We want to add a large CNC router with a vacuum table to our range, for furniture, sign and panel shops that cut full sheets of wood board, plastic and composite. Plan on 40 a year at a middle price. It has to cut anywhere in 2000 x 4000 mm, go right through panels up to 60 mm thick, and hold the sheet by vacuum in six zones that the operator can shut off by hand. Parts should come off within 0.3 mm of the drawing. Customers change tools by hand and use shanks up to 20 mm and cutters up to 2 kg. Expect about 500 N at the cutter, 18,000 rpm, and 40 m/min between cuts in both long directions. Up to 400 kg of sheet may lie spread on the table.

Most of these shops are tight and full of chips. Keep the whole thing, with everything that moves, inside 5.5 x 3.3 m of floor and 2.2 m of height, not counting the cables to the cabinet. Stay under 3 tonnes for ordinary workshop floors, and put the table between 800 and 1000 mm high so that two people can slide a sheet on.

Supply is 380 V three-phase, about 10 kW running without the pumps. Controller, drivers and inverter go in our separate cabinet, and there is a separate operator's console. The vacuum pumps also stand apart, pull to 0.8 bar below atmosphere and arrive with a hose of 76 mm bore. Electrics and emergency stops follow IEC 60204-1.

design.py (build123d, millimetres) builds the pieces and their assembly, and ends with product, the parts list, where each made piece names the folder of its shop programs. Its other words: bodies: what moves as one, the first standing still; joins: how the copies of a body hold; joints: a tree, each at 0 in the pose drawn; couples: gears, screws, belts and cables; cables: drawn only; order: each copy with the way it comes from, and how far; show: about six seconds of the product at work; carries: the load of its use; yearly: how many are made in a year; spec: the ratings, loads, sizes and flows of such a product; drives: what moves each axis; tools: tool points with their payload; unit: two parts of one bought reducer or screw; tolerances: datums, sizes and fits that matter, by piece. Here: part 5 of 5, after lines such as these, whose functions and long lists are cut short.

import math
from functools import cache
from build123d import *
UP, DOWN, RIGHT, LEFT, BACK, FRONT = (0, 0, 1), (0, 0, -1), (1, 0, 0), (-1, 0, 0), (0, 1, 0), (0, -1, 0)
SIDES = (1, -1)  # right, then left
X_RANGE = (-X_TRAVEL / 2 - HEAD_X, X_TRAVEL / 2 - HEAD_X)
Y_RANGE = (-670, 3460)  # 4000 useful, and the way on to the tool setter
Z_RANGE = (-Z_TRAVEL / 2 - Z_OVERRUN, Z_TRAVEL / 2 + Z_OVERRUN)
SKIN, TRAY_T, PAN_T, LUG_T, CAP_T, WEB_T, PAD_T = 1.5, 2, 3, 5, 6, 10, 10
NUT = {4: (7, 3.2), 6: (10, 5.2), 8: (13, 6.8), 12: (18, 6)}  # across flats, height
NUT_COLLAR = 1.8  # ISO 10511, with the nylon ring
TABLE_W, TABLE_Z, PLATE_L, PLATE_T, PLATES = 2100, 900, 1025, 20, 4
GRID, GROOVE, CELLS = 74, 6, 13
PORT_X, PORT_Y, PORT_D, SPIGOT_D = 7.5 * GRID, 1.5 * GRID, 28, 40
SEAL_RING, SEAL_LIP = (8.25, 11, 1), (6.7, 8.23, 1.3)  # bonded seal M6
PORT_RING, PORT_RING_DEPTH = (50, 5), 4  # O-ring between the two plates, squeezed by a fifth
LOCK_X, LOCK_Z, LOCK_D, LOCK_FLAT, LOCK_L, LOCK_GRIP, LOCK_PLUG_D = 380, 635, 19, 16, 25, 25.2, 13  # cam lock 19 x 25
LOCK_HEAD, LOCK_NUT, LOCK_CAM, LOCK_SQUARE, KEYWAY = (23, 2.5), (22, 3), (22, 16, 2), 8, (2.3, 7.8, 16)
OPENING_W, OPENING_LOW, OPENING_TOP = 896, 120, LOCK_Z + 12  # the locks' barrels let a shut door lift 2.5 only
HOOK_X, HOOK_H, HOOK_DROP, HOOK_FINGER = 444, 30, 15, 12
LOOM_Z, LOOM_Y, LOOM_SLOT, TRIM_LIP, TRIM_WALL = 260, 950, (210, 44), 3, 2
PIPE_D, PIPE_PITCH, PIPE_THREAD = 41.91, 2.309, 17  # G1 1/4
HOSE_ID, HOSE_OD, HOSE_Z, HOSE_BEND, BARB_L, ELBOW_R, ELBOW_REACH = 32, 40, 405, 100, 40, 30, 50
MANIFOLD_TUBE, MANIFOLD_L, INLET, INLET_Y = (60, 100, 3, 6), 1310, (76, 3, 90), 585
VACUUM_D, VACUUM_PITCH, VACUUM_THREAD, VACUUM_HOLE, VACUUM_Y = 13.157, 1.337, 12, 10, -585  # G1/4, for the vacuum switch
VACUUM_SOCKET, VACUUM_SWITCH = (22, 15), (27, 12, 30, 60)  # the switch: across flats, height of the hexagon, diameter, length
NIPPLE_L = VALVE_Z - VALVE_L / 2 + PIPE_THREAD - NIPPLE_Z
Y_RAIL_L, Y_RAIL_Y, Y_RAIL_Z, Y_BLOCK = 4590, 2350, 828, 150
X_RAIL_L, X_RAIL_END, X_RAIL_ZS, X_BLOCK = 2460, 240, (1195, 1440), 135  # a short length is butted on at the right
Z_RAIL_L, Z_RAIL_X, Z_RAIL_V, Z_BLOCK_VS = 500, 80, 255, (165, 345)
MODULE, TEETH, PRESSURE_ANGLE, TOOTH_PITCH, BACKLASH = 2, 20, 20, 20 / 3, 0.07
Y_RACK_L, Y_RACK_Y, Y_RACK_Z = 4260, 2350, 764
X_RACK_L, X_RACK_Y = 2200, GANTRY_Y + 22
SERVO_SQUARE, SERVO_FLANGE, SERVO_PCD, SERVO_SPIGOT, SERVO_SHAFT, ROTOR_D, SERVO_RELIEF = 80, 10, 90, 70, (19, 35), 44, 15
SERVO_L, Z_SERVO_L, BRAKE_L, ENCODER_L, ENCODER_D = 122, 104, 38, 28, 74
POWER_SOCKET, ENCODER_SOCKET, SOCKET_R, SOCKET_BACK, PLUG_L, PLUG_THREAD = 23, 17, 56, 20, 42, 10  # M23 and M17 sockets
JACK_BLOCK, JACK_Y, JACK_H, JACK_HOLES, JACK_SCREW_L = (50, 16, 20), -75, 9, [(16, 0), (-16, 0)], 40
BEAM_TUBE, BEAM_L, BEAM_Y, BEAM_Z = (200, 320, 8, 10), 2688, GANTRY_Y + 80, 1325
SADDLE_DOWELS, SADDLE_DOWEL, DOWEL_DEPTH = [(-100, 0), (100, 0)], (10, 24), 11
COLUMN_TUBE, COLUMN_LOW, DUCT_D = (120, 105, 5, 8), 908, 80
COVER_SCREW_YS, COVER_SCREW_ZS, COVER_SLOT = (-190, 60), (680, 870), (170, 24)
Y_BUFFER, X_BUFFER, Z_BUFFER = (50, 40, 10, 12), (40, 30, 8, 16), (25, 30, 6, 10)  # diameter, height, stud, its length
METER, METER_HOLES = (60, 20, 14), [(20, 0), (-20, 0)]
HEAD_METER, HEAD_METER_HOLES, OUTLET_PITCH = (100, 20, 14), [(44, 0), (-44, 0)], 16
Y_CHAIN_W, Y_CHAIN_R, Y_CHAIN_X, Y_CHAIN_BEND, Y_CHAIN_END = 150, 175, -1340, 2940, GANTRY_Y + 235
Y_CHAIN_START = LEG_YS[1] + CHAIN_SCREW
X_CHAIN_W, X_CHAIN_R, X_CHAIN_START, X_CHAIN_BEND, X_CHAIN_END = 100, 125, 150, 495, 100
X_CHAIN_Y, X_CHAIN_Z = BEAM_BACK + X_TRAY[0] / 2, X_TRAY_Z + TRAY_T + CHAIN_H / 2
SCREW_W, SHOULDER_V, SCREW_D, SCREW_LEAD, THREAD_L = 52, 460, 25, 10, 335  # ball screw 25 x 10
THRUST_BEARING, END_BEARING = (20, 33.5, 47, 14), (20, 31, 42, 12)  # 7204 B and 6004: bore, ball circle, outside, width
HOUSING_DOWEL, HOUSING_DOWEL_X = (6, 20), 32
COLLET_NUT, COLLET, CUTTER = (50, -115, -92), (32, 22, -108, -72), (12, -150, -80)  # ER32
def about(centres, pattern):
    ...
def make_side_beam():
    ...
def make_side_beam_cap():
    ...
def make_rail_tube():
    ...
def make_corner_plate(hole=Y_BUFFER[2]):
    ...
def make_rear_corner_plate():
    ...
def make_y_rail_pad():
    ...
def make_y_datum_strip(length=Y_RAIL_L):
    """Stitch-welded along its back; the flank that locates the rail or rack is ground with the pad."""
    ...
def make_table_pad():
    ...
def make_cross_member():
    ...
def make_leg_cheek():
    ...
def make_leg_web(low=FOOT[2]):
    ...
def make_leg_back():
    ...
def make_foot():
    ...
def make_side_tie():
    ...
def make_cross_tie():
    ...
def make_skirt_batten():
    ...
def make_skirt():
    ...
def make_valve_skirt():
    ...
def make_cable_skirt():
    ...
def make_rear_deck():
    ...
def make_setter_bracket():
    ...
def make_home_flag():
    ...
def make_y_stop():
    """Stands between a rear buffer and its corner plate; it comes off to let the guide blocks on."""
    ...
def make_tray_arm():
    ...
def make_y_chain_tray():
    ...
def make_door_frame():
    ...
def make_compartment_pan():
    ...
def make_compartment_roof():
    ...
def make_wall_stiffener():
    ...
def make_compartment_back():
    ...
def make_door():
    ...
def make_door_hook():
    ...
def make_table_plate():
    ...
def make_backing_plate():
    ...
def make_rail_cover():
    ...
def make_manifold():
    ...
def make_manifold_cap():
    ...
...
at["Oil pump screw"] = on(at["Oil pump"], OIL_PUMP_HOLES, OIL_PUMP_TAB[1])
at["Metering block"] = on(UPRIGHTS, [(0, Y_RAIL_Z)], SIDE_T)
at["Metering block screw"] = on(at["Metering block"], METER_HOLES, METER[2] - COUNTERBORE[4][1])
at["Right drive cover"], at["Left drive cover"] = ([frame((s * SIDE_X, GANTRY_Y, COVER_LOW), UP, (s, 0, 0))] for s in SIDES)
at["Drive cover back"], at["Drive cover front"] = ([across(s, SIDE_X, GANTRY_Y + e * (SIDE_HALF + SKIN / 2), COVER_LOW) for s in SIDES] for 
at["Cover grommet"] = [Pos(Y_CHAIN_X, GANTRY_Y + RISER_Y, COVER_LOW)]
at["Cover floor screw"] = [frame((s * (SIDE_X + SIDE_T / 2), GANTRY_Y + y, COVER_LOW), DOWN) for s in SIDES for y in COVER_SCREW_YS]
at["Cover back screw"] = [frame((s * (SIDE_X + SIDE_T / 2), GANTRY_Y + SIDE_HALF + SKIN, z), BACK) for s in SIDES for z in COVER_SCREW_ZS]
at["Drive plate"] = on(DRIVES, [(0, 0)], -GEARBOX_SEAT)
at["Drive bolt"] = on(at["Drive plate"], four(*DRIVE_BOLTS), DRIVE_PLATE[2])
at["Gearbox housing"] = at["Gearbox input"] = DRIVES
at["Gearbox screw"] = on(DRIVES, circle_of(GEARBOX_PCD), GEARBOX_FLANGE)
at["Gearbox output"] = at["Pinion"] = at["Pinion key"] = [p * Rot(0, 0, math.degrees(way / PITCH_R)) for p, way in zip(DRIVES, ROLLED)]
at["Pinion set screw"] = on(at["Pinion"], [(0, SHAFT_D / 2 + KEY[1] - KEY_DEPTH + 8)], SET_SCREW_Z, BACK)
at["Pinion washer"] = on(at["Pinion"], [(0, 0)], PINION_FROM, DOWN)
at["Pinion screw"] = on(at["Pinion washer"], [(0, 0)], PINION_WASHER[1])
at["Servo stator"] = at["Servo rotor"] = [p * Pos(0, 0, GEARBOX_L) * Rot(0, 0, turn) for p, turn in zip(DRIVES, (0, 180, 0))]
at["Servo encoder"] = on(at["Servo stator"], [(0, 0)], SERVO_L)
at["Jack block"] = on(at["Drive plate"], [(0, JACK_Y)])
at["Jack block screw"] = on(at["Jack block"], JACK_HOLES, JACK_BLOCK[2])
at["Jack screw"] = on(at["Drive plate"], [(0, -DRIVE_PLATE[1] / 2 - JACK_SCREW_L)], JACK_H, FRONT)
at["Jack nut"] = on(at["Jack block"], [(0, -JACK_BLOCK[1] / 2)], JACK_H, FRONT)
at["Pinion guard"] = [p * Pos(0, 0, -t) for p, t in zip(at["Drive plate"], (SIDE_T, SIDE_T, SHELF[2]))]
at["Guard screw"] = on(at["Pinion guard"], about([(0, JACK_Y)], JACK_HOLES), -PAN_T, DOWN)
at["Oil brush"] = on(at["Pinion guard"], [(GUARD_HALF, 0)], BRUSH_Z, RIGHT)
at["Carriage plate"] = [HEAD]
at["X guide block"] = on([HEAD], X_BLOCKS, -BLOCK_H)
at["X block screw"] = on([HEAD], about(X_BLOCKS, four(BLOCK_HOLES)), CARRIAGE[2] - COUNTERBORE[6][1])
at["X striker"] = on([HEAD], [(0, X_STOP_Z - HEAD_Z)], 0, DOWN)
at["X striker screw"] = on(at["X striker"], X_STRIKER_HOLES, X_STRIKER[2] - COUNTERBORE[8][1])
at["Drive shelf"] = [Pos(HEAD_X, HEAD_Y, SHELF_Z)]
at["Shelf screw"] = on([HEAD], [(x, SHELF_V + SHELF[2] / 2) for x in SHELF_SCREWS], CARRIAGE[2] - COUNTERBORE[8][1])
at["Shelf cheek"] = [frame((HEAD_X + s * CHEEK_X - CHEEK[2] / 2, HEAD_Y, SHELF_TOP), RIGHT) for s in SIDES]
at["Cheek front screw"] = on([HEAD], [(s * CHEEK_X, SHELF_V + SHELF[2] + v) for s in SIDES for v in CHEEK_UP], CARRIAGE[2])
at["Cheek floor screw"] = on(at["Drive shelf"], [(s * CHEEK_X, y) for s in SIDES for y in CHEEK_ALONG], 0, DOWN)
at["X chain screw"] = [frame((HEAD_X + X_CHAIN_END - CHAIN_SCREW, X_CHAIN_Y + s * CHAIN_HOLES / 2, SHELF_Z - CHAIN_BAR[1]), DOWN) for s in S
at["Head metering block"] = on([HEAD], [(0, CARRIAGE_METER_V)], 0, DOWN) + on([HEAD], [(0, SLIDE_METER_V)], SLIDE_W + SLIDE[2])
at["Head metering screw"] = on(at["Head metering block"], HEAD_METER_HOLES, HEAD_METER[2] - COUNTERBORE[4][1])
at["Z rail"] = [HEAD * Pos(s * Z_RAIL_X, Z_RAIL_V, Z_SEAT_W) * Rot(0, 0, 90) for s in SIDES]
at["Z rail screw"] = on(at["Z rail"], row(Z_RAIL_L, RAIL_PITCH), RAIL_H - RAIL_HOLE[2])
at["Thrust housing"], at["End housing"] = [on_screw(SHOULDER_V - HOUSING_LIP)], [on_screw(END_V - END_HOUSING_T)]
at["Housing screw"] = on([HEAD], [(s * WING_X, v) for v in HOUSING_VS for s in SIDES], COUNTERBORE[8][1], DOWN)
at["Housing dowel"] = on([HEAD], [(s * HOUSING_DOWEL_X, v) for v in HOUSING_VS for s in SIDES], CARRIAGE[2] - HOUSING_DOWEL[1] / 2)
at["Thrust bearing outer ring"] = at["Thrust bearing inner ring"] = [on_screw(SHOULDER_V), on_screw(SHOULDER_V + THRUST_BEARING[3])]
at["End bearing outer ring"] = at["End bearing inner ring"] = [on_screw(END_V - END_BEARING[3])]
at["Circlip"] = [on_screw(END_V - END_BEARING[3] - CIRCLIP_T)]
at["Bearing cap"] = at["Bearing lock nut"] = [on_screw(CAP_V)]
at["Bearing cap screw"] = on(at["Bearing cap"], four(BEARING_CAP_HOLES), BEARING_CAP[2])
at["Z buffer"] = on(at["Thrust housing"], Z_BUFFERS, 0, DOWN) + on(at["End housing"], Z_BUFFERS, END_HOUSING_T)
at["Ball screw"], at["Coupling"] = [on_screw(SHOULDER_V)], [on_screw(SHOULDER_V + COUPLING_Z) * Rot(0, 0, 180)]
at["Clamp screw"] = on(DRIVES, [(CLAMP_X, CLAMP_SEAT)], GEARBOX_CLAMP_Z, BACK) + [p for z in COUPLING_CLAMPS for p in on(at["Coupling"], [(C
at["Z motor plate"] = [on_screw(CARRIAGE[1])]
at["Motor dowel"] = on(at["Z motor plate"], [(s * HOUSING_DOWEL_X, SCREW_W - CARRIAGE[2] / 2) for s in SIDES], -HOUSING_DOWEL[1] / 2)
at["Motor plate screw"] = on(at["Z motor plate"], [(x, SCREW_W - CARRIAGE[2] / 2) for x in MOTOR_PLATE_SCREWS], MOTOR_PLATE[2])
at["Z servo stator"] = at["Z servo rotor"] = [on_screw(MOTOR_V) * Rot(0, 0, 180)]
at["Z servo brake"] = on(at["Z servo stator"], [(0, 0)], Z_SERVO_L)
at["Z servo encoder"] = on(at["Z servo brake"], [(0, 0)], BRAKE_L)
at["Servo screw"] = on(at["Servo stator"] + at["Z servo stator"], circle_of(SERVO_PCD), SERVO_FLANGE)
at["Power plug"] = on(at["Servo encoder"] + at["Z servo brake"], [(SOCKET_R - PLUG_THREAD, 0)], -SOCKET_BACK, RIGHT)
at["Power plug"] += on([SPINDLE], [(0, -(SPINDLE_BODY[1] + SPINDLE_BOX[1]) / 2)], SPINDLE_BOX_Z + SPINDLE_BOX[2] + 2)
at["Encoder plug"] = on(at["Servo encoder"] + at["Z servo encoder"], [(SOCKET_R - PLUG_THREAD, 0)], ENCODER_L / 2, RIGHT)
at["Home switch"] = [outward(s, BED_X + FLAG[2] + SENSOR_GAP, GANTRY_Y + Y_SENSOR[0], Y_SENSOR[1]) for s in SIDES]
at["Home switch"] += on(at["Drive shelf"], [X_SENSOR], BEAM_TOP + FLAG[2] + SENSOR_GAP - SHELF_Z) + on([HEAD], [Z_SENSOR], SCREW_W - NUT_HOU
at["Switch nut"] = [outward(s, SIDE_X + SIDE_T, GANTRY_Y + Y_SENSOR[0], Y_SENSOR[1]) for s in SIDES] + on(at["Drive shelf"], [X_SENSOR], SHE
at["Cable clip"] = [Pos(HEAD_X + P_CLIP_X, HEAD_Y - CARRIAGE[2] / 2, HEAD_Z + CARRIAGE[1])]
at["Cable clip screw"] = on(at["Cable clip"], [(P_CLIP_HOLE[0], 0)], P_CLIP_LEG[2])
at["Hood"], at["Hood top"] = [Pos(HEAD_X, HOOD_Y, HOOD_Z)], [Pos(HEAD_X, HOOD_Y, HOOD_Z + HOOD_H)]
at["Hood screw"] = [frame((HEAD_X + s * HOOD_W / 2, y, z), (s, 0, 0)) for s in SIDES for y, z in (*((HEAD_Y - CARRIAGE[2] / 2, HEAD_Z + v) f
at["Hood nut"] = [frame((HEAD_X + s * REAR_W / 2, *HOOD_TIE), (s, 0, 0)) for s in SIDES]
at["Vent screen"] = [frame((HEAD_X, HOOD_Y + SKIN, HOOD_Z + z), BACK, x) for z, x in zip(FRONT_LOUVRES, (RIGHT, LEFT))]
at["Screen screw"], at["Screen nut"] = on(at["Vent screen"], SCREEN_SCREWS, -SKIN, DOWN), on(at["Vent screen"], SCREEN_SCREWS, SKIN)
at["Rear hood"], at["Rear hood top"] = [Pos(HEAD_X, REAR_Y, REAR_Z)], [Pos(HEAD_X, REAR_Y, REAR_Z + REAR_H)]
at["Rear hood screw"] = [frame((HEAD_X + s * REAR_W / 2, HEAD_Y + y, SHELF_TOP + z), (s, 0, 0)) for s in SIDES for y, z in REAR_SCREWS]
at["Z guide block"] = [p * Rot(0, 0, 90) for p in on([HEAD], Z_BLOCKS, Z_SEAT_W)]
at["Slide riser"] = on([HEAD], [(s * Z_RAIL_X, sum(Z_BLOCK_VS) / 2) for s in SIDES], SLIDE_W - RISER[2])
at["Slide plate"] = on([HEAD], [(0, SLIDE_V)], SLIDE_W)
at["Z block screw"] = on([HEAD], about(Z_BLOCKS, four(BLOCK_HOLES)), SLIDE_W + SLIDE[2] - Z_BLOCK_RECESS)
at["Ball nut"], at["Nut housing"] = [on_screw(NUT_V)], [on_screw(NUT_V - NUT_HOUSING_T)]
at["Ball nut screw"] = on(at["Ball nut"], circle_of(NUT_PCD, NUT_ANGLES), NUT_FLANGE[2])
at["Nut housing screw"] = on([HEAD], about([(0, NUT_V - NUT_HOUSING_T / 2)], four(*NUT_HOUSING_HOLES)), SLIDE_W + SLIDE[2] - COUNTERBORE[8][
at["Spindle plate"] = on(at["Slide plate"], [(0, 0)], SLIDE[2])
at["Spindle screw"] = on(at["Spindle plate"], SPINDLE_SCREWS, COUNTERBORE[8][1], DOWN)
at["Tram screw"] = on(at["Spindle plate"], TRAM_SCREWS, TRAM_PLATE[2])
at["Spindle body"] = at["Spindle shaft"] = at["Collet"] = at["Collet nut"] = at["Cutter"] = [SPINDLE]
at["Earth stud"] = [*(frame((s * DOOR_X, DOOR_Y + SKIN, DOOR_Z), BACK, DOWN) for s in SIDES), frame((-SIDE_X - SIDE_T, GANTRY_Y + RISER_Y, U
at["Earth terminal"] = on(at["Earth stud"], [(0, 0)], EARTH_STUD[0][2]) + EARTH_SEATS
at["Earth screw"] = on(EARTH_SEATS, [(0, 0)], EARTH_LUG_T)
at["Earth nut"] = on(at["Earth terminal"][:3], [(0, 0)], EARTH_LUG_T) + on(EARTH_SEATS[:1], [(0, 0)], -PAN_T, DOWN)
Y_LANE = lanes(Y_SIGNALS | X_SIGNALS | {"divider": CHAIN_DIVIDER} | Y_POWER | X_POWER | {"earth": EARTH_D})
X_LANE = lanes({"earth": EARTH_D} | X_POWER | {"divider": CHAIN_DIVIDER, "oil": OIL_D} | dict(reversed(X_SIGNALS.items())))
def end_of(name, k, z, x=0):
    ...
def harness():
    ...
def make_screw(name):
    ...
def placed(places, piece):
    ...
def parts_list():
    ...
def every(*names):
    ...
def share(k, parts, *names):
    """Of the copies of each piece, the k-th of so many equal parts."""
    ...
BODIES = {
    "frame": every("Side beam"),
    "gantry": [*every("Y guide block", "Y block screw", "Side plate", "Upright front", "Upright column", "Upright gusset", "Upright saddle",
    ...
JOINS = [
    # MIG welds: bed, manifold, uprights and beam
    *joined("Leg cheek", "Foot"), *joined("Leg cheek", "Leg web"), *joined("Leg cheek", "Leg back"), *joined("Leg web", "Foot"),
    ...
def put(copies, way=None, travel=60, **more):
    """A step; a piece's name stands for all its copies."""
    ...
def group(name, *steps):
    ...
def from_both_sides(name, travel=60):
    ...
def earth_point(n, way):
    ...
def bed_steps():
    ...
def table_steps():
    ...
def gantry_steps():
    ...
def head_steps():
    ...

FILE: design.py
def drive_steps():
    steps = []
    for k, (name, place) in enumerate(zip(DRIVE_NAMES, DRIVES)):
        axes, key_way = Plane(place), tuple(Plane(at["Pinion"][k]).y_dir)
        out, inward, off_rack = tuple(axes.z_dir), tuple(-axes.z_dir), tuple(-axes.y_dir)
        screws = [put(share(2 * k + n, 6, "Gearbox screw"), path=[tuple(axes.z_dir * 40), tuple(axes.y_dir * 60 * s)]) for n, s in enumerate(SIDES)]
        steps += [group(f"{name} drive", put(share(k, 3, "Gearbox housing", "Gearbox output", "Gearbox input")), put(share(k, 3, "Drive plate"), inward, 100), *screws,
                        put(share(k, 3, "Pinion key"), key_way), put(share(k, 3, "Pinion"), inward), put(share(k, 3, "Pinion washer"), inward), put(share(k, 3, "Pinion screw"), inward),
                        put(share(k, 3, "Pinion set screw"), key_way),
                        put(share(k, 3, "Servo stator", "Servo rotor", "Servo encoder"), out), put(share(k, 4, "Servo screw"), out, 200), put(f"Clamp screw-{k + 1}", tuple(axes.y_dir))),
                  put(f"@{name} drive", path=[tuple(axes.y_dir * -5), tuple(axes.z_dir * 200)]), put(share(k, 3, "Drive bolt"), out),
                  put(share(k, 3, "Jack block"), out), put(share(k, 3, "Jack block screw"), out),
                  group(f"{name} jack", put(share(k, 3, "Jack screw")), put(share(k, 3, "Jack nut"), tuple(axes.y_dir))), put(f"@{name} jack", off_rack, 40)]
    ways = (BACK, BACK, LEFT, LEFT, UP)
    return steps + [put(plug, way, 30) for name in ("Power plug", "Encoder plug") for plug, way in zip(every(name), ways)]


def cover_steps():
    steps = [
        put(["Valve skirt-1", "Skirt-1"], RIGHT, 500), put(["Cable skirt-1", "Skirt-2"], LEFT, 500), *from_both_sides("Skirt screw"), put("Skirt grommet", LEFT),
        put("Valve lever", RIGHT), put("Lever nut", RIGHT),
        # the chains are laid in link by link, then the cables, which are tied to the combs of the end brackets; cables and ties have no step
        put("Y chain tray", LEFT, 250), put("Y cable chain", in_place="threaded"), put("Y tray screw", UP), put("Y chain screw", DOWN),
        put("X cable chain", in_place="threaded"), put("Chain anchor screw", UP), put("Chain anchor nut", DOWN), put("X chain screw", DOWN), put("Beam hatch", UP, 180), put("Hatch screw", BACK),
        group("rear box", put("Rear hood"), put("Rear hood top", UP), *from_both_sides("Hood nut")), put("@rear box", UP, 400), *from_both_sides("Rear hood screw"),
        group("front box", put("Hood"), put("Hood top", UP), put("Vent screen", BACK), put("Screen screw", FRONT), put("Screen nut", BACK)),
        put("@front box", FRONT, 500), *from_both_sides("Hood screw"),
    ]
    for k, (s, cover) in enumerate(zip(SIDES, ("Right drive cover", "Left drive cover"))):
        n = k + 1
        steps += [group(f"drive box {n}", put(cover), put(f"Drive cover front-{n}", FRONT), put(f"Drive cover back-{n}", BACK)), put(f"@drive box {n}", (s, 0, 0), 400),
                  group(f"door {n}", put(f"Door-{n}"), put(share(k, 2, "Door hook"), BACK), *(put(share(2 * k + m, 4, "Cam lock", "Lock plug"), FRONT) for m in (0, 1)),
                        put(share(k, 2, "Cam lock nut"), BACK), *earth_point(n, BACK)),
                  put(f"@door {n}", turn={"at": (0, 0, OPENING_LOW), "axis": RIGHT, "angle": 1.5}, path=[(0, 0, HOOK_DROP + 1), (0, -80, 0)])]
    # the cams are screwed on before a door is hung, turned open; the split grommet is on the cables before its cover slides over it
    return steps + [put("Cover grommet", DOWN, 20), put("Cover floor screw", DOWN, 25), put("Cover back screw", BACK), put("Lock cam", BACK), put("Cam screw", BACK)]


def joint(name, kind, on_body, place, axis, **more):
    return {"name": name, "type": kind, "on": on_body, "moves": more.pop("moves", name), "at": tuple(place.position), "axis": axis, **more}


PINION_RATIO = 360 / (TEETH * TOOTH_PITCH)  # degrees for each millimetre
RACK_DRIVES = [("gantry", "Y", RIGHT, 1, "Y rack-1"), ("gantry", "Y", RIGHT, 1, "Y rack-2"), ("carriage", "X", UP, -1, "X rack-1")]


if __name__ == "__main__":
    assembly = Compound(children=[
        *placed(at["Foot"], make_foot()),  # Foot

        *placed(at["Leg cheek"], make_leg_cheek()),  # Leg cheek
        *placed(at["Leg web"], make_leg_web()),  # Leg web
        *placed(at["Leg back"], make_leg_back()),  # Leg back
        *placed(at["Side tie"], make_side_tie()),  # Side tie
        *placed(at["Cross tie"], make_cross_tie()),  # Cross tie
        *placed(at["Skirt batten"], make_skirt_batten()),  # Skirt batten
        *placed(at["Tray arm"], make_tray_arm()),  # Tray arm
        *placed(at["Side beam"], make_side_beam()),  # Side beam
        *placed(at["Side beam cap"], make_side_beam_cap()),  # Side beam cap
        *placed(at["Rail tube"], make_rail_tube()),  # Rail tube
        *placed(at["Cross member"], make_cross_member()),  # Cross member
        *placed(at["Table pad"], make_table_pad()),  # Table pad
        *placed(at["Corner plate"], make_corner_plate()),  # Corner plate
        *placed(at["Rear corner plate"], make_rear_corner_plate()),  # Rear corner plate
        *placed(at["Y rail pad"], make_y_rail_pad()),  # Y rail pad
        *placed(at["Y datum strip"], make_y_datum_strip()),  # Y datum strip
        at["Compartment back"][0] * make_compartment_back(),  # Compartment back-1
        at["Compartment pan"][0] * make_compartment_pan(),  # Compartment pan-1
        at["Compartment roof"][0] * make_compartment_roof(),  # Compartment roof-1
        at["Door frame"][0] * make_door_frame(),  # Door frame-1
        *placed(at["Wall stiffener"], make_wall_stiffener()),  # Wall stiffener
        at["Setter bracket"][0] * make_setter_bracket(),  # Setter bracket-1
        *placed(at["Home flag"], make_home_flag()),  # Home flag
        *placed(at["Y rail"], make_rail(Y_RAIL_L)),  # Y rail
        *placed(at["Y rail screw"], make_screw("Y rail screw")),  # Y rail screw
        *placed(at["Y rack"], make_rack(Y_RACK_L)),  # Y rack
        *placed(at["Y rack screw"], make_screw("Y rack screw")),  # Y rack screw
        *placed(at["Y stop"], make_y_stop()),  # Y stop
        *placed(at["Y stop screw"], make_screw("Y stop screw")),  # Y stop screw
        *placed(at["Y buffer"], make_buffer(*Y_BUFFER)),  # Y buffer
        at["Manifold"][0] * make_manifold(),  # Manifold-1
        *placed(at["Manifold cap"], make_manifold_cap()),  # Manifold cap
        at["Manifold inlet"][0] * make_manifold_inlet(),  # Manifold inlet-1
        at["Vacuum socket"][0] * make_ring(VACUUM_D, *VACUUM_SOCKET),  # Vacuum socket-1
        at["Vacuum switch"][0] * make_vacuum_switch(),  # Vacuum switch-1
        *placed(at["Manifold foot"], make_manifold_foot()),  # Manifold foot
        *placed(at["Manifold screw"], make_screw("Manifold screw")),  # Manifold screw
        *placed(at["Weld nipple"], make_ring(HOSE_ID, PIPE_D, NIPPLE_L)),  # Weld nipple
        *placed(at["Valve body"], make_valve_body()),  # Valve body
        *placed(at["Valve ball"], make_valve_ball()),  # Valve ball
        *placed(at["Valve lever"], make_valve_lever()),  # Valve lever
        *placed(at["Lever nut"], make_nut(8, *NUT[8])),  # Lever nut
        *placed(at["Hose elbow"], make_hose_elbow()),  # Hose elbow
        at["Front right hose"][0] * make_hose(HOSES["Front right hose"]),  # Front right hose-1
        at["Front left hose"][0] * make_hose(HOSES["Front left hose"]),  # Front left hose-1
        at["Middle left hose"][0] * make_hose(HOSES["Middle left hose"]),  # Middle left hose-1
        at["Middle right hose"][0] * make_hose(HOSES["Middle right hose"]),  # Middle right hose-1
        at["Rear left hose"][0] * make_hose(HOSES["Rear left hose"]),  # Rear left hose-1
        at["Rear right hose"][0] * make_hose(HOSES["Rear right hose"]),  # Rear right hose-1
        *placed(at["Link hose"], make_hose(HOSES["Link hose"])),  # Link hose
        *placed(at["Hose clip"], make_hose_clip()),  # Hose clip
        *placed(at["Port tail"], make_port_tail()),  # Port tail
        *placed(at["Port tee"], make_port_tee()),  # Port tee
        *placed(at["Backing plate"], make_backing_plate()),  # Backing plate
        *placed(at["Port O-ring"], make_o_ring(*PORT_RING)),  # Port O-ring
        *placed(at["Rail cover"], make_rail_cover()),  # Rail cover
        *placed(at["Table plate"], make_table_plate()),  # Table plate
        *placed(at["Table screw"], make_screw("Table screw")),  # Table screw
        *placed(at["Bonded seal ring"], make_ring(*SEAL_RING)),  # Bonded seal ring
        *placed(at["Bonded seal lip"], make_ring(*SEAL_LIP)),  # Bonded seal lip
        *placed(at["Field screw"], make_screw("Field screw")),  # Field screw
        at["Tool setter"][0] * make_tool_setter(),  # Tool setter-1
        *placed(at["Setter screw"], make_screw("Setter screw")),  # Setter screw
        at["Rear deck"][0] * make_rear_deck(),  # Rear deck-1
        *placed(at["Deck screw"], make_screw("Deck screw")),  # Deck screw
        at["Valve skirt"][0] * make_valve_skirt(),  # Valve skirt-1
        at["Cable skirt"][0] * make_cable_skirt(),  # Cable skirt-1
        *placed(at["Skirt"], make_skirt()),  # Skirt
        *placed(at["Skirt screw"], make_screw("Skirt screw")),  # Skirt screw
        at["Skirt grommet"][0] * make_grommet(*LOOM_SLOT, SKIN),  # Skirt grommet-1
        at["Compartment grommet"][0] * make_cable_entry(),  # Compartment grommet-1
        at["Door seal"][0] * make_door_seal(),  # Door seal-1
        *placed(at["Door"], make_door()),  # Door
        *placed(at["Door hook"], make_door_hook()),  # Door hook
        *placed(at["Cam lock"], make_cam_lock()),  # Cam lock
        *placed(at["Lock plug"], make_lock_plug()),  # Lock plug
        *placed(at["Cam lock nut"], make_nut(LOCK_D, *LOCK_NUT)),  # Cam lock nut
        *placed(at["Lock cam"], make_lock_cam()),  # Lock cam
        *placed(at["Cam screw"], make_screw("Cam screw")),  # Cam screw
        at["Terminal rail"][0] * make_terminal_rail(),  # Terminal rail-1
        *placed(at["Terminal rail screw"], make_screw("Terminal rail screw")),  # Terminal rail screw
        *placed(at["Terminal rail nut"], make_nut(4, *NUT[4], NUT_COLLAR)),  # Terminal rail nut
        at["Terminal row"][0] * make_terminal_row(),  # Terminal row-1
        *placed(at["Base connector"], make_base_connector()),  # Base connector
        *placed(at["Connector screw"], make_screw("Connector screw")),  # Connector screw
        *placed(at["Connector nut"], make_nut(4, *NUT[4], NUT_COLLAR)),  # Connector nut
        *placed(at["Connector hood"], make_connector_hood()),  # Connector hood
        *placed(at["Emergency stop station"], make_stop_station()),  # Emergency stop station
        *placed(at["Emergency stop button"], make_stop_button()),  # Emergency stop button
        *placed(at["Station screw"], make_screw("Station screw")),  # Station screw
        *placed(at["Y chain tray"], make_y_chain_tray()),  # Y chain tray
        *placed(at["Y tray screw"], make_screw("Y tray screw")),  # Y tray screw
        at["Y cable chain"][0] * make_cable_chain(Y_CHAIN_W, Y_CHAIN_R, Y_LANE["divider"], Y_CHAIN_BEND - Y_CHAIN_START, [(Y_CHAIN_END - Y_CHAIN_START, 2 * Y_CHAIN_R)]),  # Y cable chain-1
        *placed(at["Y guide block"], make_guide_block()),  # Y guide block
        *placed(at["Y block screw"], make_screw("Y block screw")),  # Y block screw
        *placed(at["Side plate"], make_side_plate()),  # Side plate
        *placed(at["Upright front"], make_upright_front()),  # Upright front
        *placed(at["Upright column"], make_upright_column()),  # Upright column
        *placed(at["Upright gusset"], make_upright_gusset()),  # Upright gusset
        *placed(at["Upright saddle"], make_upright_saddle()),  # Upright saddle
        *placed(at["Beam foot"], make_beam_foot()),  # Beam foot
        *placed(at["Beam bolt"], make_screw("Beam bolt")),  # Beam bolt
        *placed(at["Beam dowel"], make_dowel(*SADDLE_DOWEL)),  # Beam dowel
        at["Beam"][0] * make_beam(),  # Beam-1
        at["Right beam cap"][0] * make_right_beam_cap(),  # Right beam cap-1
        at["Left beam cap"][0] * make_left_beam_cap(),  # Left beam cap-1
        *placed(at["X rail pad"], make_x_rail_pad()),  # X rail pad
        *placed(at["X rail datum strip"], make_x_rail_datum_strip()),  # X rail datum strip
        *placed(at["X rail"], make_rail(X_RAIL_L - X_RAIL_END)),  # X rail
        *placed(at["X rail end"], make_rail(X_RAIL_END)),  # X rail end
        *placed(at["X rail screw"], make_screw("X rail screw")),  # X rail screw
        at["X rack pad"][0] * make_x_rack_pad(),  # X rack pad-1
        at["X rack datum strip"][0] * make_x_rack_datum_strip(),  # X rack datum strip-1
        at["X rack"][0] * make_rack(X_RACK_L),  # X rack-1
        *placed(at["X rack screw"], make_screw("X rack screw")),  # X rack screw
        *placed(at["X stop"], make_x_stop()),  # X stop
        *placed(at["X stop screw"], make_screw("X stop screw")),  # X stop screw
        *placed(at["X buffer"], make_buffer(*X_BUFFER)),  # X buffer
        *placed(at["Y striker"], make_y_striker()),  # Y striker
        *placed(at["Y block datum strip"], make_y_block_datum_strip()),  # Y block datum strip
        at["Y chain bracket"][0] * make_y_chain_bracket(),  # Y chain bracket-1
        *placed(at["Bracket screw"], make_screw("Bracket screw")),  # Bracket screw
        *placed(at["Y chain screw"], make_screw("Y chain screw")),  # Y chain screw
        *placed(at["X chain tray"], make_x_chain_tray()),  # X chain tray
        *placed(at["X tray screw"], make_screw("X tray screw")),  # X tray screw
        at["X cable chain"][0] * make_cable_chain(X_CHAIN_W, X_CHAIN_R, -X_LANE["divider"], X_CHAIN_BEND - X_CHAIN_START, about([(-X_CHAIN_START, -X_CHAIN_Z)], X_CHAIN_RUN)),  # X cable chain-1
        *placed(at["Chain anchor screw"], make_screw("Chain anchor screw")),  # Chain anchor screw
        *placed(at["Chain anchor nut"], make_nut(6, *NUT[6])),  # Chain anchor nut
        *placed(at["Beam grommet"], make_grommet(DUCT_D, DUCT_D, BEAM_TUBE[2])),  # Beam grommet
        *placed(at["Beam hatch"], make_beam_hatch()),  # Beam hatch
        *placed(at["Hatch screw"], make_screw("Hatch screw")),  # Hatch screw
        at["Oil pump"][0] * make_oil_pump(),  # Oil pump-1
        *placed(at["Oil pump screw"], make_screw("Oil pump screw")),  # Oil pump screw
        at["Right drive cover"][0] * make_right_drive_cover(),  # Right drive cover-1
        at["Left drive cover"][0] * make_left_drive_cover(),  # Left drive cover-1
        *placed(at["Drive cover back"], make_drive_cover_back()),  # Drive cover back
        *placed(at["Drive cover front"], make_drive_cover_front()),  # Drive cover front
        at["Cover grommet"][0] * make_grommet(*COVER_SLOT, SKIN),  # Cover grommet-1
        *placed(at["Cover floor screw"], make_screw("Cover floor screw")),  # Cover floor screw
        *placed(at["Cover back screw"], make_screw("Cover back screw")),  # Cover back screw
        *placed(at["Drive plate"], make_drive_plate()),  # Drive plate
        *placed(at["Drive bolt"], make_screw("Drive bolt")),  # Drive bolt
        *placed(at["Gearbox housing"], make_gearbox_housing()),  # Gearbox housing
        *placed(at["Gearbox input"], make_gearbox_input()),  # Gearbox input
        *placed(at["Gearbox screw"], make_screw("Gearbox screw")),  # Gearbox screw
        *placed(at["Gearbox output"], make_gearbox_output()),  # Gearbox output
        *placed(at["Pinion"], make_pinion()),  # Pinion
        *placed(at["Pinion key"], make_pinion_key()),  # Pinion key
        *placed(at["Pinion set screw"], make_set_screw(6, 8)),  # Pinion set screw
        *placed(at["Pinion washer"], make_pinion_washer()),  # Pinion washer
        *placed(at["Pinion screw"], make_screw("Pinion screw")),  # Pinion screw
        *placed(at["Servo stator"], make_servo_stator(SERVO_L)),  # Servo stator
        *placed(at["Servo rotor"], make_servo_rotor(SERVO_L)),  # Servo rotor
        *placed(at["Servo encoder"], make_servo_encoder()),  # Servo encoder
        *placed(at["Jack block"], make_jack_block()),  # Jack block
        *placed(at["Jack block screw"], make_screw("Jack block screw")),  # Jack block screw
        *placed(at["Jack screw"], make_set_screw(8, JACK_SCREW_L)),  # Jack screw
        *placed(at["Jack nut"], make_nut(8, *NUT[8])),  # Jack nut
        *placed(at["Pinion guard"], make_pinion_guard()),  # Pinion guard
        *placed(at["Guard screw"], make_screw("Guard screw")),  # Guard screw
        *placed(at["Oil brush"], make_oil_brush()),  # Oil brush
        at["Carriage plate"][0] * make_carriage_plate(),  # Carriage plate-1
        *placed(at["X guide block"], make_guide_block()),  # X guide block
        *placed(at["X block screw"], make_screw("X block screw")),  # X block screw
        at["X striker"][0] * make_x_striker(),  # X striker-1

        *placed(at["X striker screw"], make_screw("X striker screw")),  # X striker screw
        at["Drive shelf"][0] * make_drive_shelf(),  # Drive shelf-1
        *placed(at["Shelf screw"], make_screw("Shelf screw")),  # Shelf screw
        *placed(at["Shelf cheek"], make_shelf_cheek()),  # Shelf cheek
        *placed(at["Cheek front screw"], make_screw("Cheek front screw")),  # Cheek front screw
        *placed(at["Cheek floor screw"], make_screw("Cheek floor screw")),  # Cheek floor screw
        *placed(at["X chain screw"], make_screw("X chain screw")),  # X chain screw
        *placed(at["Metering block"], make_metering_block(METER, METER_HOLES)),  # Metering block
        *placed(at["Metering block screw"], make_screw("Metering block screw")),  # Metering block screw
        *placed(at["Head metering block"], make_metering_block(HEAD_METER, HEAD_METER_HOLES)),  # Head metering block
        *placed(at["Head metering screw"], make_screw("Head metering screw")),  # Head metering screw
        *placed(at["Z rail"], make_rail(Z_RAIL_L)),  # Z rail
        *placed(at["Z rail screw"], make_screw("Z rail screw")),  # Z rail screw
        at["Thrust housing"][0] * make_thrust_housing(),  # Thrust housing-1
        at["End housing"][0] * make_end_housing(),  # End housing-1
        *placed(at["Housing screw"], make_screw("Housing screw")),  # Housing screw
        *placed(at["Housing dowel"], make_dowel(*HOUSING_DOWEL)),  # Housing dowel
        *placed(at["Thrust bearing outer ring"], make_outer_ring(*THRUST_BEARING)),  # Thrust bearing outer ring
        *placed(at["Thrust bearing inner ring"], make_inner_ring(*THRUST_BEARING)),  # Thrust bearing inner ring
        at["End bearing outer ring"][0] * make_outer_ring(*END_BEARING),  # End bearing outer ring-1
        at["End bearing inner ring"][0] * make_inner_ring(*END_BEARING),  # End bearing inner ring-1
        at["Circlip"][0] * make_circlip_ring(),  # Circlip-1
        at["Bearing cap"][0] * make_bearing_cap(),  # Bearing cap-1
        at["Bearing lock nut"][0] * make_bearing_lock_nut(),  # Bearing lock nut-1
        *placed(at["Bearing cap screw"], make_screw("Bearing cap screw")),  # Bearing cap screw
        *placed(at["Z buffer"], make_buffer(*Z_BUFFER)),  # Z buffer
        at["Ball screw"][0] * make_ball_screw(),  # Ball screw-1
        at["Coupling"][0] * make_coupling(),  # Coupling-1
        *placed(at["Clamp screw"], make_screw("Clamp screw")),  # Clamp screw
        at["Z motor plate"][0] * make_z_motor_plate(),  # Z motor plate-1
        *placed(at["Motor dowel"], make_dowel(*HOUSING_DOWEL)),  # Motor dowel
        *placed(at["Motor plate screw"], make_screw("Motor plate screw")),  # Motor plate screw
        at["Z servo stator"][0] * make_servo_stator(Z_SERVO_L),  # Z servo stator-1
        at["Z servo rotor"][0] * make_servo_rotor(Z_SERVO_L, BRAKE_L),  # Z servo rotor-1
        at["Z servo brake"][0] * make_ring(SERVO_SHAFT[0] + 0.1, ENCODER_D, BRAKE_L),  # Z servo brake-1
        at["Z servo encoder"][0] * make_servo_encoder(),  # Z servo encoder-1
        *placed(at["Servo screw"], make_screw("Servo screw")),  # Servo screw
        *placed(at["Power plug"], make_plug(POWER_SOCKET)),  # Power plug
        *placed(at["Encoder plug"], make_plug(ENCODER_SOCKET)),  # Encoder plug
        *placed(at["Home switch"], make_home_switch()),  # Home switch
        *placed(at["Switch nut"], make_nut(12, *NUT[12])),  # Switch nut
        at["Cable clip"][0] * make_cable_clip(),  # Cable clip-1
        at["Cable clip screw"][0] * make_screw("Cable clip screw"),  # Cable clip screw-1
        at["Hood"][0] * make_hood(),  # Hood-1
        at["Hood top"][0] * make_hood_top(),  # Hood top-1
        *placed(at["Hood screw"], make_screw("Hood screw")),  # Hood screw
        *placed(at["Hood nut"], make_rivet_nut()),  # Hood nut
        *placed(at["Vent screen"], make_vent_screen()),  # Vent screen
        *placed(at["Screen screw"], make_screw("Screen screw")),  # Screen screw
        *placed(at["Screen nut"], make_nut(6, *NUT[6])),  # Screen nut
        at["Rear hood"][0] * make_rear_hood(),  # Rear hood-1
        at["Rear hood top"][0] * make_rear_hood_top(),  # Rear hood top-1
        *placed(at["Rear hood screw"], make_screw("Rear hood screw")),  # Rear hood screw
        *placed(at["Z guide block"], make_guide_block()),  # Z guide block
        *placed(at["Slide riser"], make_slide_riser()),  # Slide riser
        at["Slide plate"][0] * make_slide_plate(),  # Slide plate-1
        *placed(at["Z block screw"], make_screw("Z block screw")),  # Z block screw
        at["Ball nut"][0] * make_ball_nut(),  # Ball nut-1
        at["Nut housing"][0] * make_nut_housing(),  # Nut housing-1
        *placed(at["Ball nut screw"], make_screw("Ball nut screw")),  # Ball nut screw
        *placed(at["Nut housing screw"], make_screw("Nut housing screw")),  # Nut housing screw
        at["Spindle plate"][0] * make_spindle_plate(),  # Spindle plate-1
        *placed(at["Spindle screw"], make_screw("Spindle screw")),  # Spindle screw
        *placed(at["Tram screw"], make_screw("Tram screw")),  # Tram screw
        at["Spindle body"][0] * make_spindle_body(),  # Spindle body-1
        at["Spindle shaft"][0] * make_spindle_shaft(),  # Spindle shaft-1
        at["Collet"][0] * make_collet(),  # Collet-1
        at["Collet nut"][0] * make_collet_nut(),  # Collet nut-1
        at["Cutter"][0] * make_cutter(),  # Cutter-1
        *placed(at["Earth stud"], make_earth_stud()),  # Earth stud
        *placed(at["Earth terminal"], make_earth_terminal()),  # Earth terminal
        *placed(at["Earth screw"], make_screw("Earth screw")),  # Earth screw
        *placed(at["Earth nut"], make_nut(6, *NUT[6], NUT_COLLAR)),  # Earth nut
    ])

product = {
    "name": "CNC gantry router with vacuum table, 2000 x 4000",
    "yearly": 40,
    "pieces": parts_list(),
    "bodies": BODIES,
    "joins": JOINS,
    "joints": [
        joint("Y", "slide", "frame", at["Y guide block"][0], BACK, moves="gantry", range=Y_RANGE),
        joint("X", "slide", "gantry", at["X guide block"][2], RIGHT, moves="carriage", range=X_RANGE),
        joint("Z", "slide", "carriage", at["Z guide block"][0], UP, moves="slide", range=Z_RANGE),
        joint("spindle", "hinge", "slide", SPINDLE, DOWN),
        joint("Z screw", "hinge", "carriage", at["Ball screw"][0], UP),
        *(joint(f"{name} {part}", "hinge", body, place, axis) for name, place, (body, _, axis, _, _) in zip(DRIVE_NAMES, DRIVES, RACK_DRIVES) for part in ("pinion", "rotor")),
        *(joint(f"valve {k + 1}", "hinge", "frame", place, LEFT, range=(0, 90), holds_by=share(k, 6, "Valve body", "Valve ball")) for k, place in enumerate(at["Valve body"])),
        *(joint(f"door lock {k + 1}", "hinge", "frame", place, BACK, range=(0, 90), holds_by=share(k, 4, "Cam lock", "Lock plug")) for k, place in enumerate(at["Cam lock"])),
        # a button latches when pushed, and is freed by a twist that is not listed
        *(joint(f"stop button {k + 1}", "slide", "gantry", place, FRONT, range=(0, 5), holds_by=share(k, 2, "Emergency stop station", "Emergency stop button"))
          for k, place in enumerate(at["Emergency stop button"])),
    ],
    "couples": [
        *({"follows": f"{name} pinion", "drive": axis, "ratio": sign * PINION_RATIO, "between": [f"Pinion-{k + 1}", rack], "unit": True}
          for k, (name, (_, axis, _, sign, rack)) in enumerate(zip(DRIVE_NAMES, RACK_DRIVES))),
        *({"follows": f"{name} rotor", "drive": f"{name} pinion", "ratio": 10, "between": share(k, 3, "Gearbox input", "Gearbox output"), "unit": True} for k, name in enumerate(DRIVE_NAMES)),
        {"follows": "Z screw", "drive": "Z", "ratio": -360 / SCREW_LEAD, "between": ["Ball screw-1", "Ball nut-1"], "unit": True},
    ],
    # 3.2 N m x 10 x 0.9 at a pitch radius of 21.2 gives 1350 N a motor, and Y has two; 2.4 N m on a lead of 10 gives the same
    "drives": [
        *({"joint": axis, "by": share(k, 3, "Servo stator", "Servo rotor"), "rated": 1350, "peak": 4000, "speed": 666} for k, (_, axis, *_) in enumerate(RACK_DRIVES)),
        {"joint": "Z", "by": ["Z servo stator-1", "Z servo rotor-1"], "rated": 1350, "peak": 4000, "speed": 250, "brake": True},
        {"joint": "spindle", "by": ["Spindle body-1", "Spindle shaft-1"], "rated": 3.3, "peak": 4.8, "speed": 108000},
    ],
    "tools": [{"on": "Cutter-1", "at": end_of("Cutter", 0, CUTTER[1]), "payload_kg": 2}],
    # Every rail comes from the separate cabinet (380 V three-phase). Motor cables and earth take the power conduit and connector, all else the signal conduit and connector.
    # The cabinet holds the lockable main switch, a breaker for the inverter (25 A) and each driver (10 A), their braking resistors, the safety relay and the 24 V fuses.
    # It is left out, with the vacuum pumps and the console, which stands at the loading end.
    #   0 to 380 V, 300 Hz, 12 A (18 A peak), 9 kW inverter: spindle, its thermal contact and earth; 13 mm screened cable, 4 x 2.5 + 2 x 0.5, both chains.
    #   220 V, 4.5 A (13.5 A peak), one servo driver each: left Y, right Y, X and Z motors with earth; 9 mm screened cables, 4 x 1.5. The screens are clamped at the terminal rail.
    #   24 V, 0.5 A, brake output of the Z driver: Z brake; two more cores in the Z motor's cable.
    #   5 V, 0.2 A, from each servo driver: its encoder; 7 mm screened cables, unbroken from the signal connector's screened modules to the motors.
    #   24 V, 2 A, control supply, in one 12 mm cable of 18 x 0.5: four home switches, the tool setter and the vacuum switch to controller inputs, the oil pump from an output; 5 and 6 mm leads.
    #     While a program runs, the vacuum switch stops feed and spindle below a pull of 0.7 bar.
    #     Outside homing each home switch is a limit, and brakes its axis at peak torque: both ends of X and Y, and the top of Z. Either Y switch stops both Y motors.
    #   24 V, two channels of the safety relay: the emergency stops on both uprights in series with the console's; 6 mm leads. Stop category 1 of IEC 60204-1:
    #     the instant contacts start the drivers' and inverter's quick stop (gantry 145 J: 18 mm at peak, 54 at rated force; spindle 5.8 kJ: 2 s, into a resistor of 1 kW, 50 ohms);
    #     the Z brake closes at standstill; the delayed contacts drop the contactors and the brake's supply after 3 s. Without power the drivers short their motors' windings.
    #   Protective earth, 10 mm2: bed, both doors, gantry and carriage each on a stud or screw of their own; the motors through their cables.
    "cables": harness(),
    "order": bed_steps() + table_steps() + gantry_steps() + head_steps() + drive_steps() + cover_steps(),
    "show": [
        {"move": {"valve 5": 90, "valve 6": 90, "Z": 100}, "seconds": 0.6},
        {"move": {"Y": -500, "spindle": 720}, "seconds": 0.8},
        {"move": {"Z": -70, "spindle": 1800}, "seconds": 0.7},
        {"move": {"X": 1000, "spindle": 4320}, "seconds": 1.6},
        {"move": {"Y": 700, "spindle": 7200}, "seconds": 1.9},
        {"move": {"Z": 0, "spindle": 7920}, "seconds": 0.3},
        {"move": {"X": 0, "Y": 0, "spindle": 9000}, "seconds": 1.6},
    ],
    "carries": [{"on": every("Table plate"), "newtons": 4000}],
    "spec": {
        "grams": 2500000,
        "size": [3000, 4800, 1950],
        "volts": 380,
        "watts": 10000,
        "rpm": 18000,
        "flows": [{"of": "air", "bar": -0.8, "in": end_of("Manifold inlet", 0, INLET[2] - 10), "out": (PORT_X, PORT_YS[0], TABLE_Z - GROOVE - 2), "bore": 25,
                   "open": {f"valve {k + 1}": 90 * (k > 0) for k in range(6)}, "shut": {f"valve {k + 1}": 90 for k in range(6)}}],
    },
    # the dowel holes of two mating pieces are reamed from one jig; each piece's program makes its own
    "tolerances": {"together": [["Upright saddle", "Beam foot"], ["Carriage plate", "Thrust housing"], ["Carriage plate", "End housing"], ["Carriage plate", "Z motor plate"]]},
}
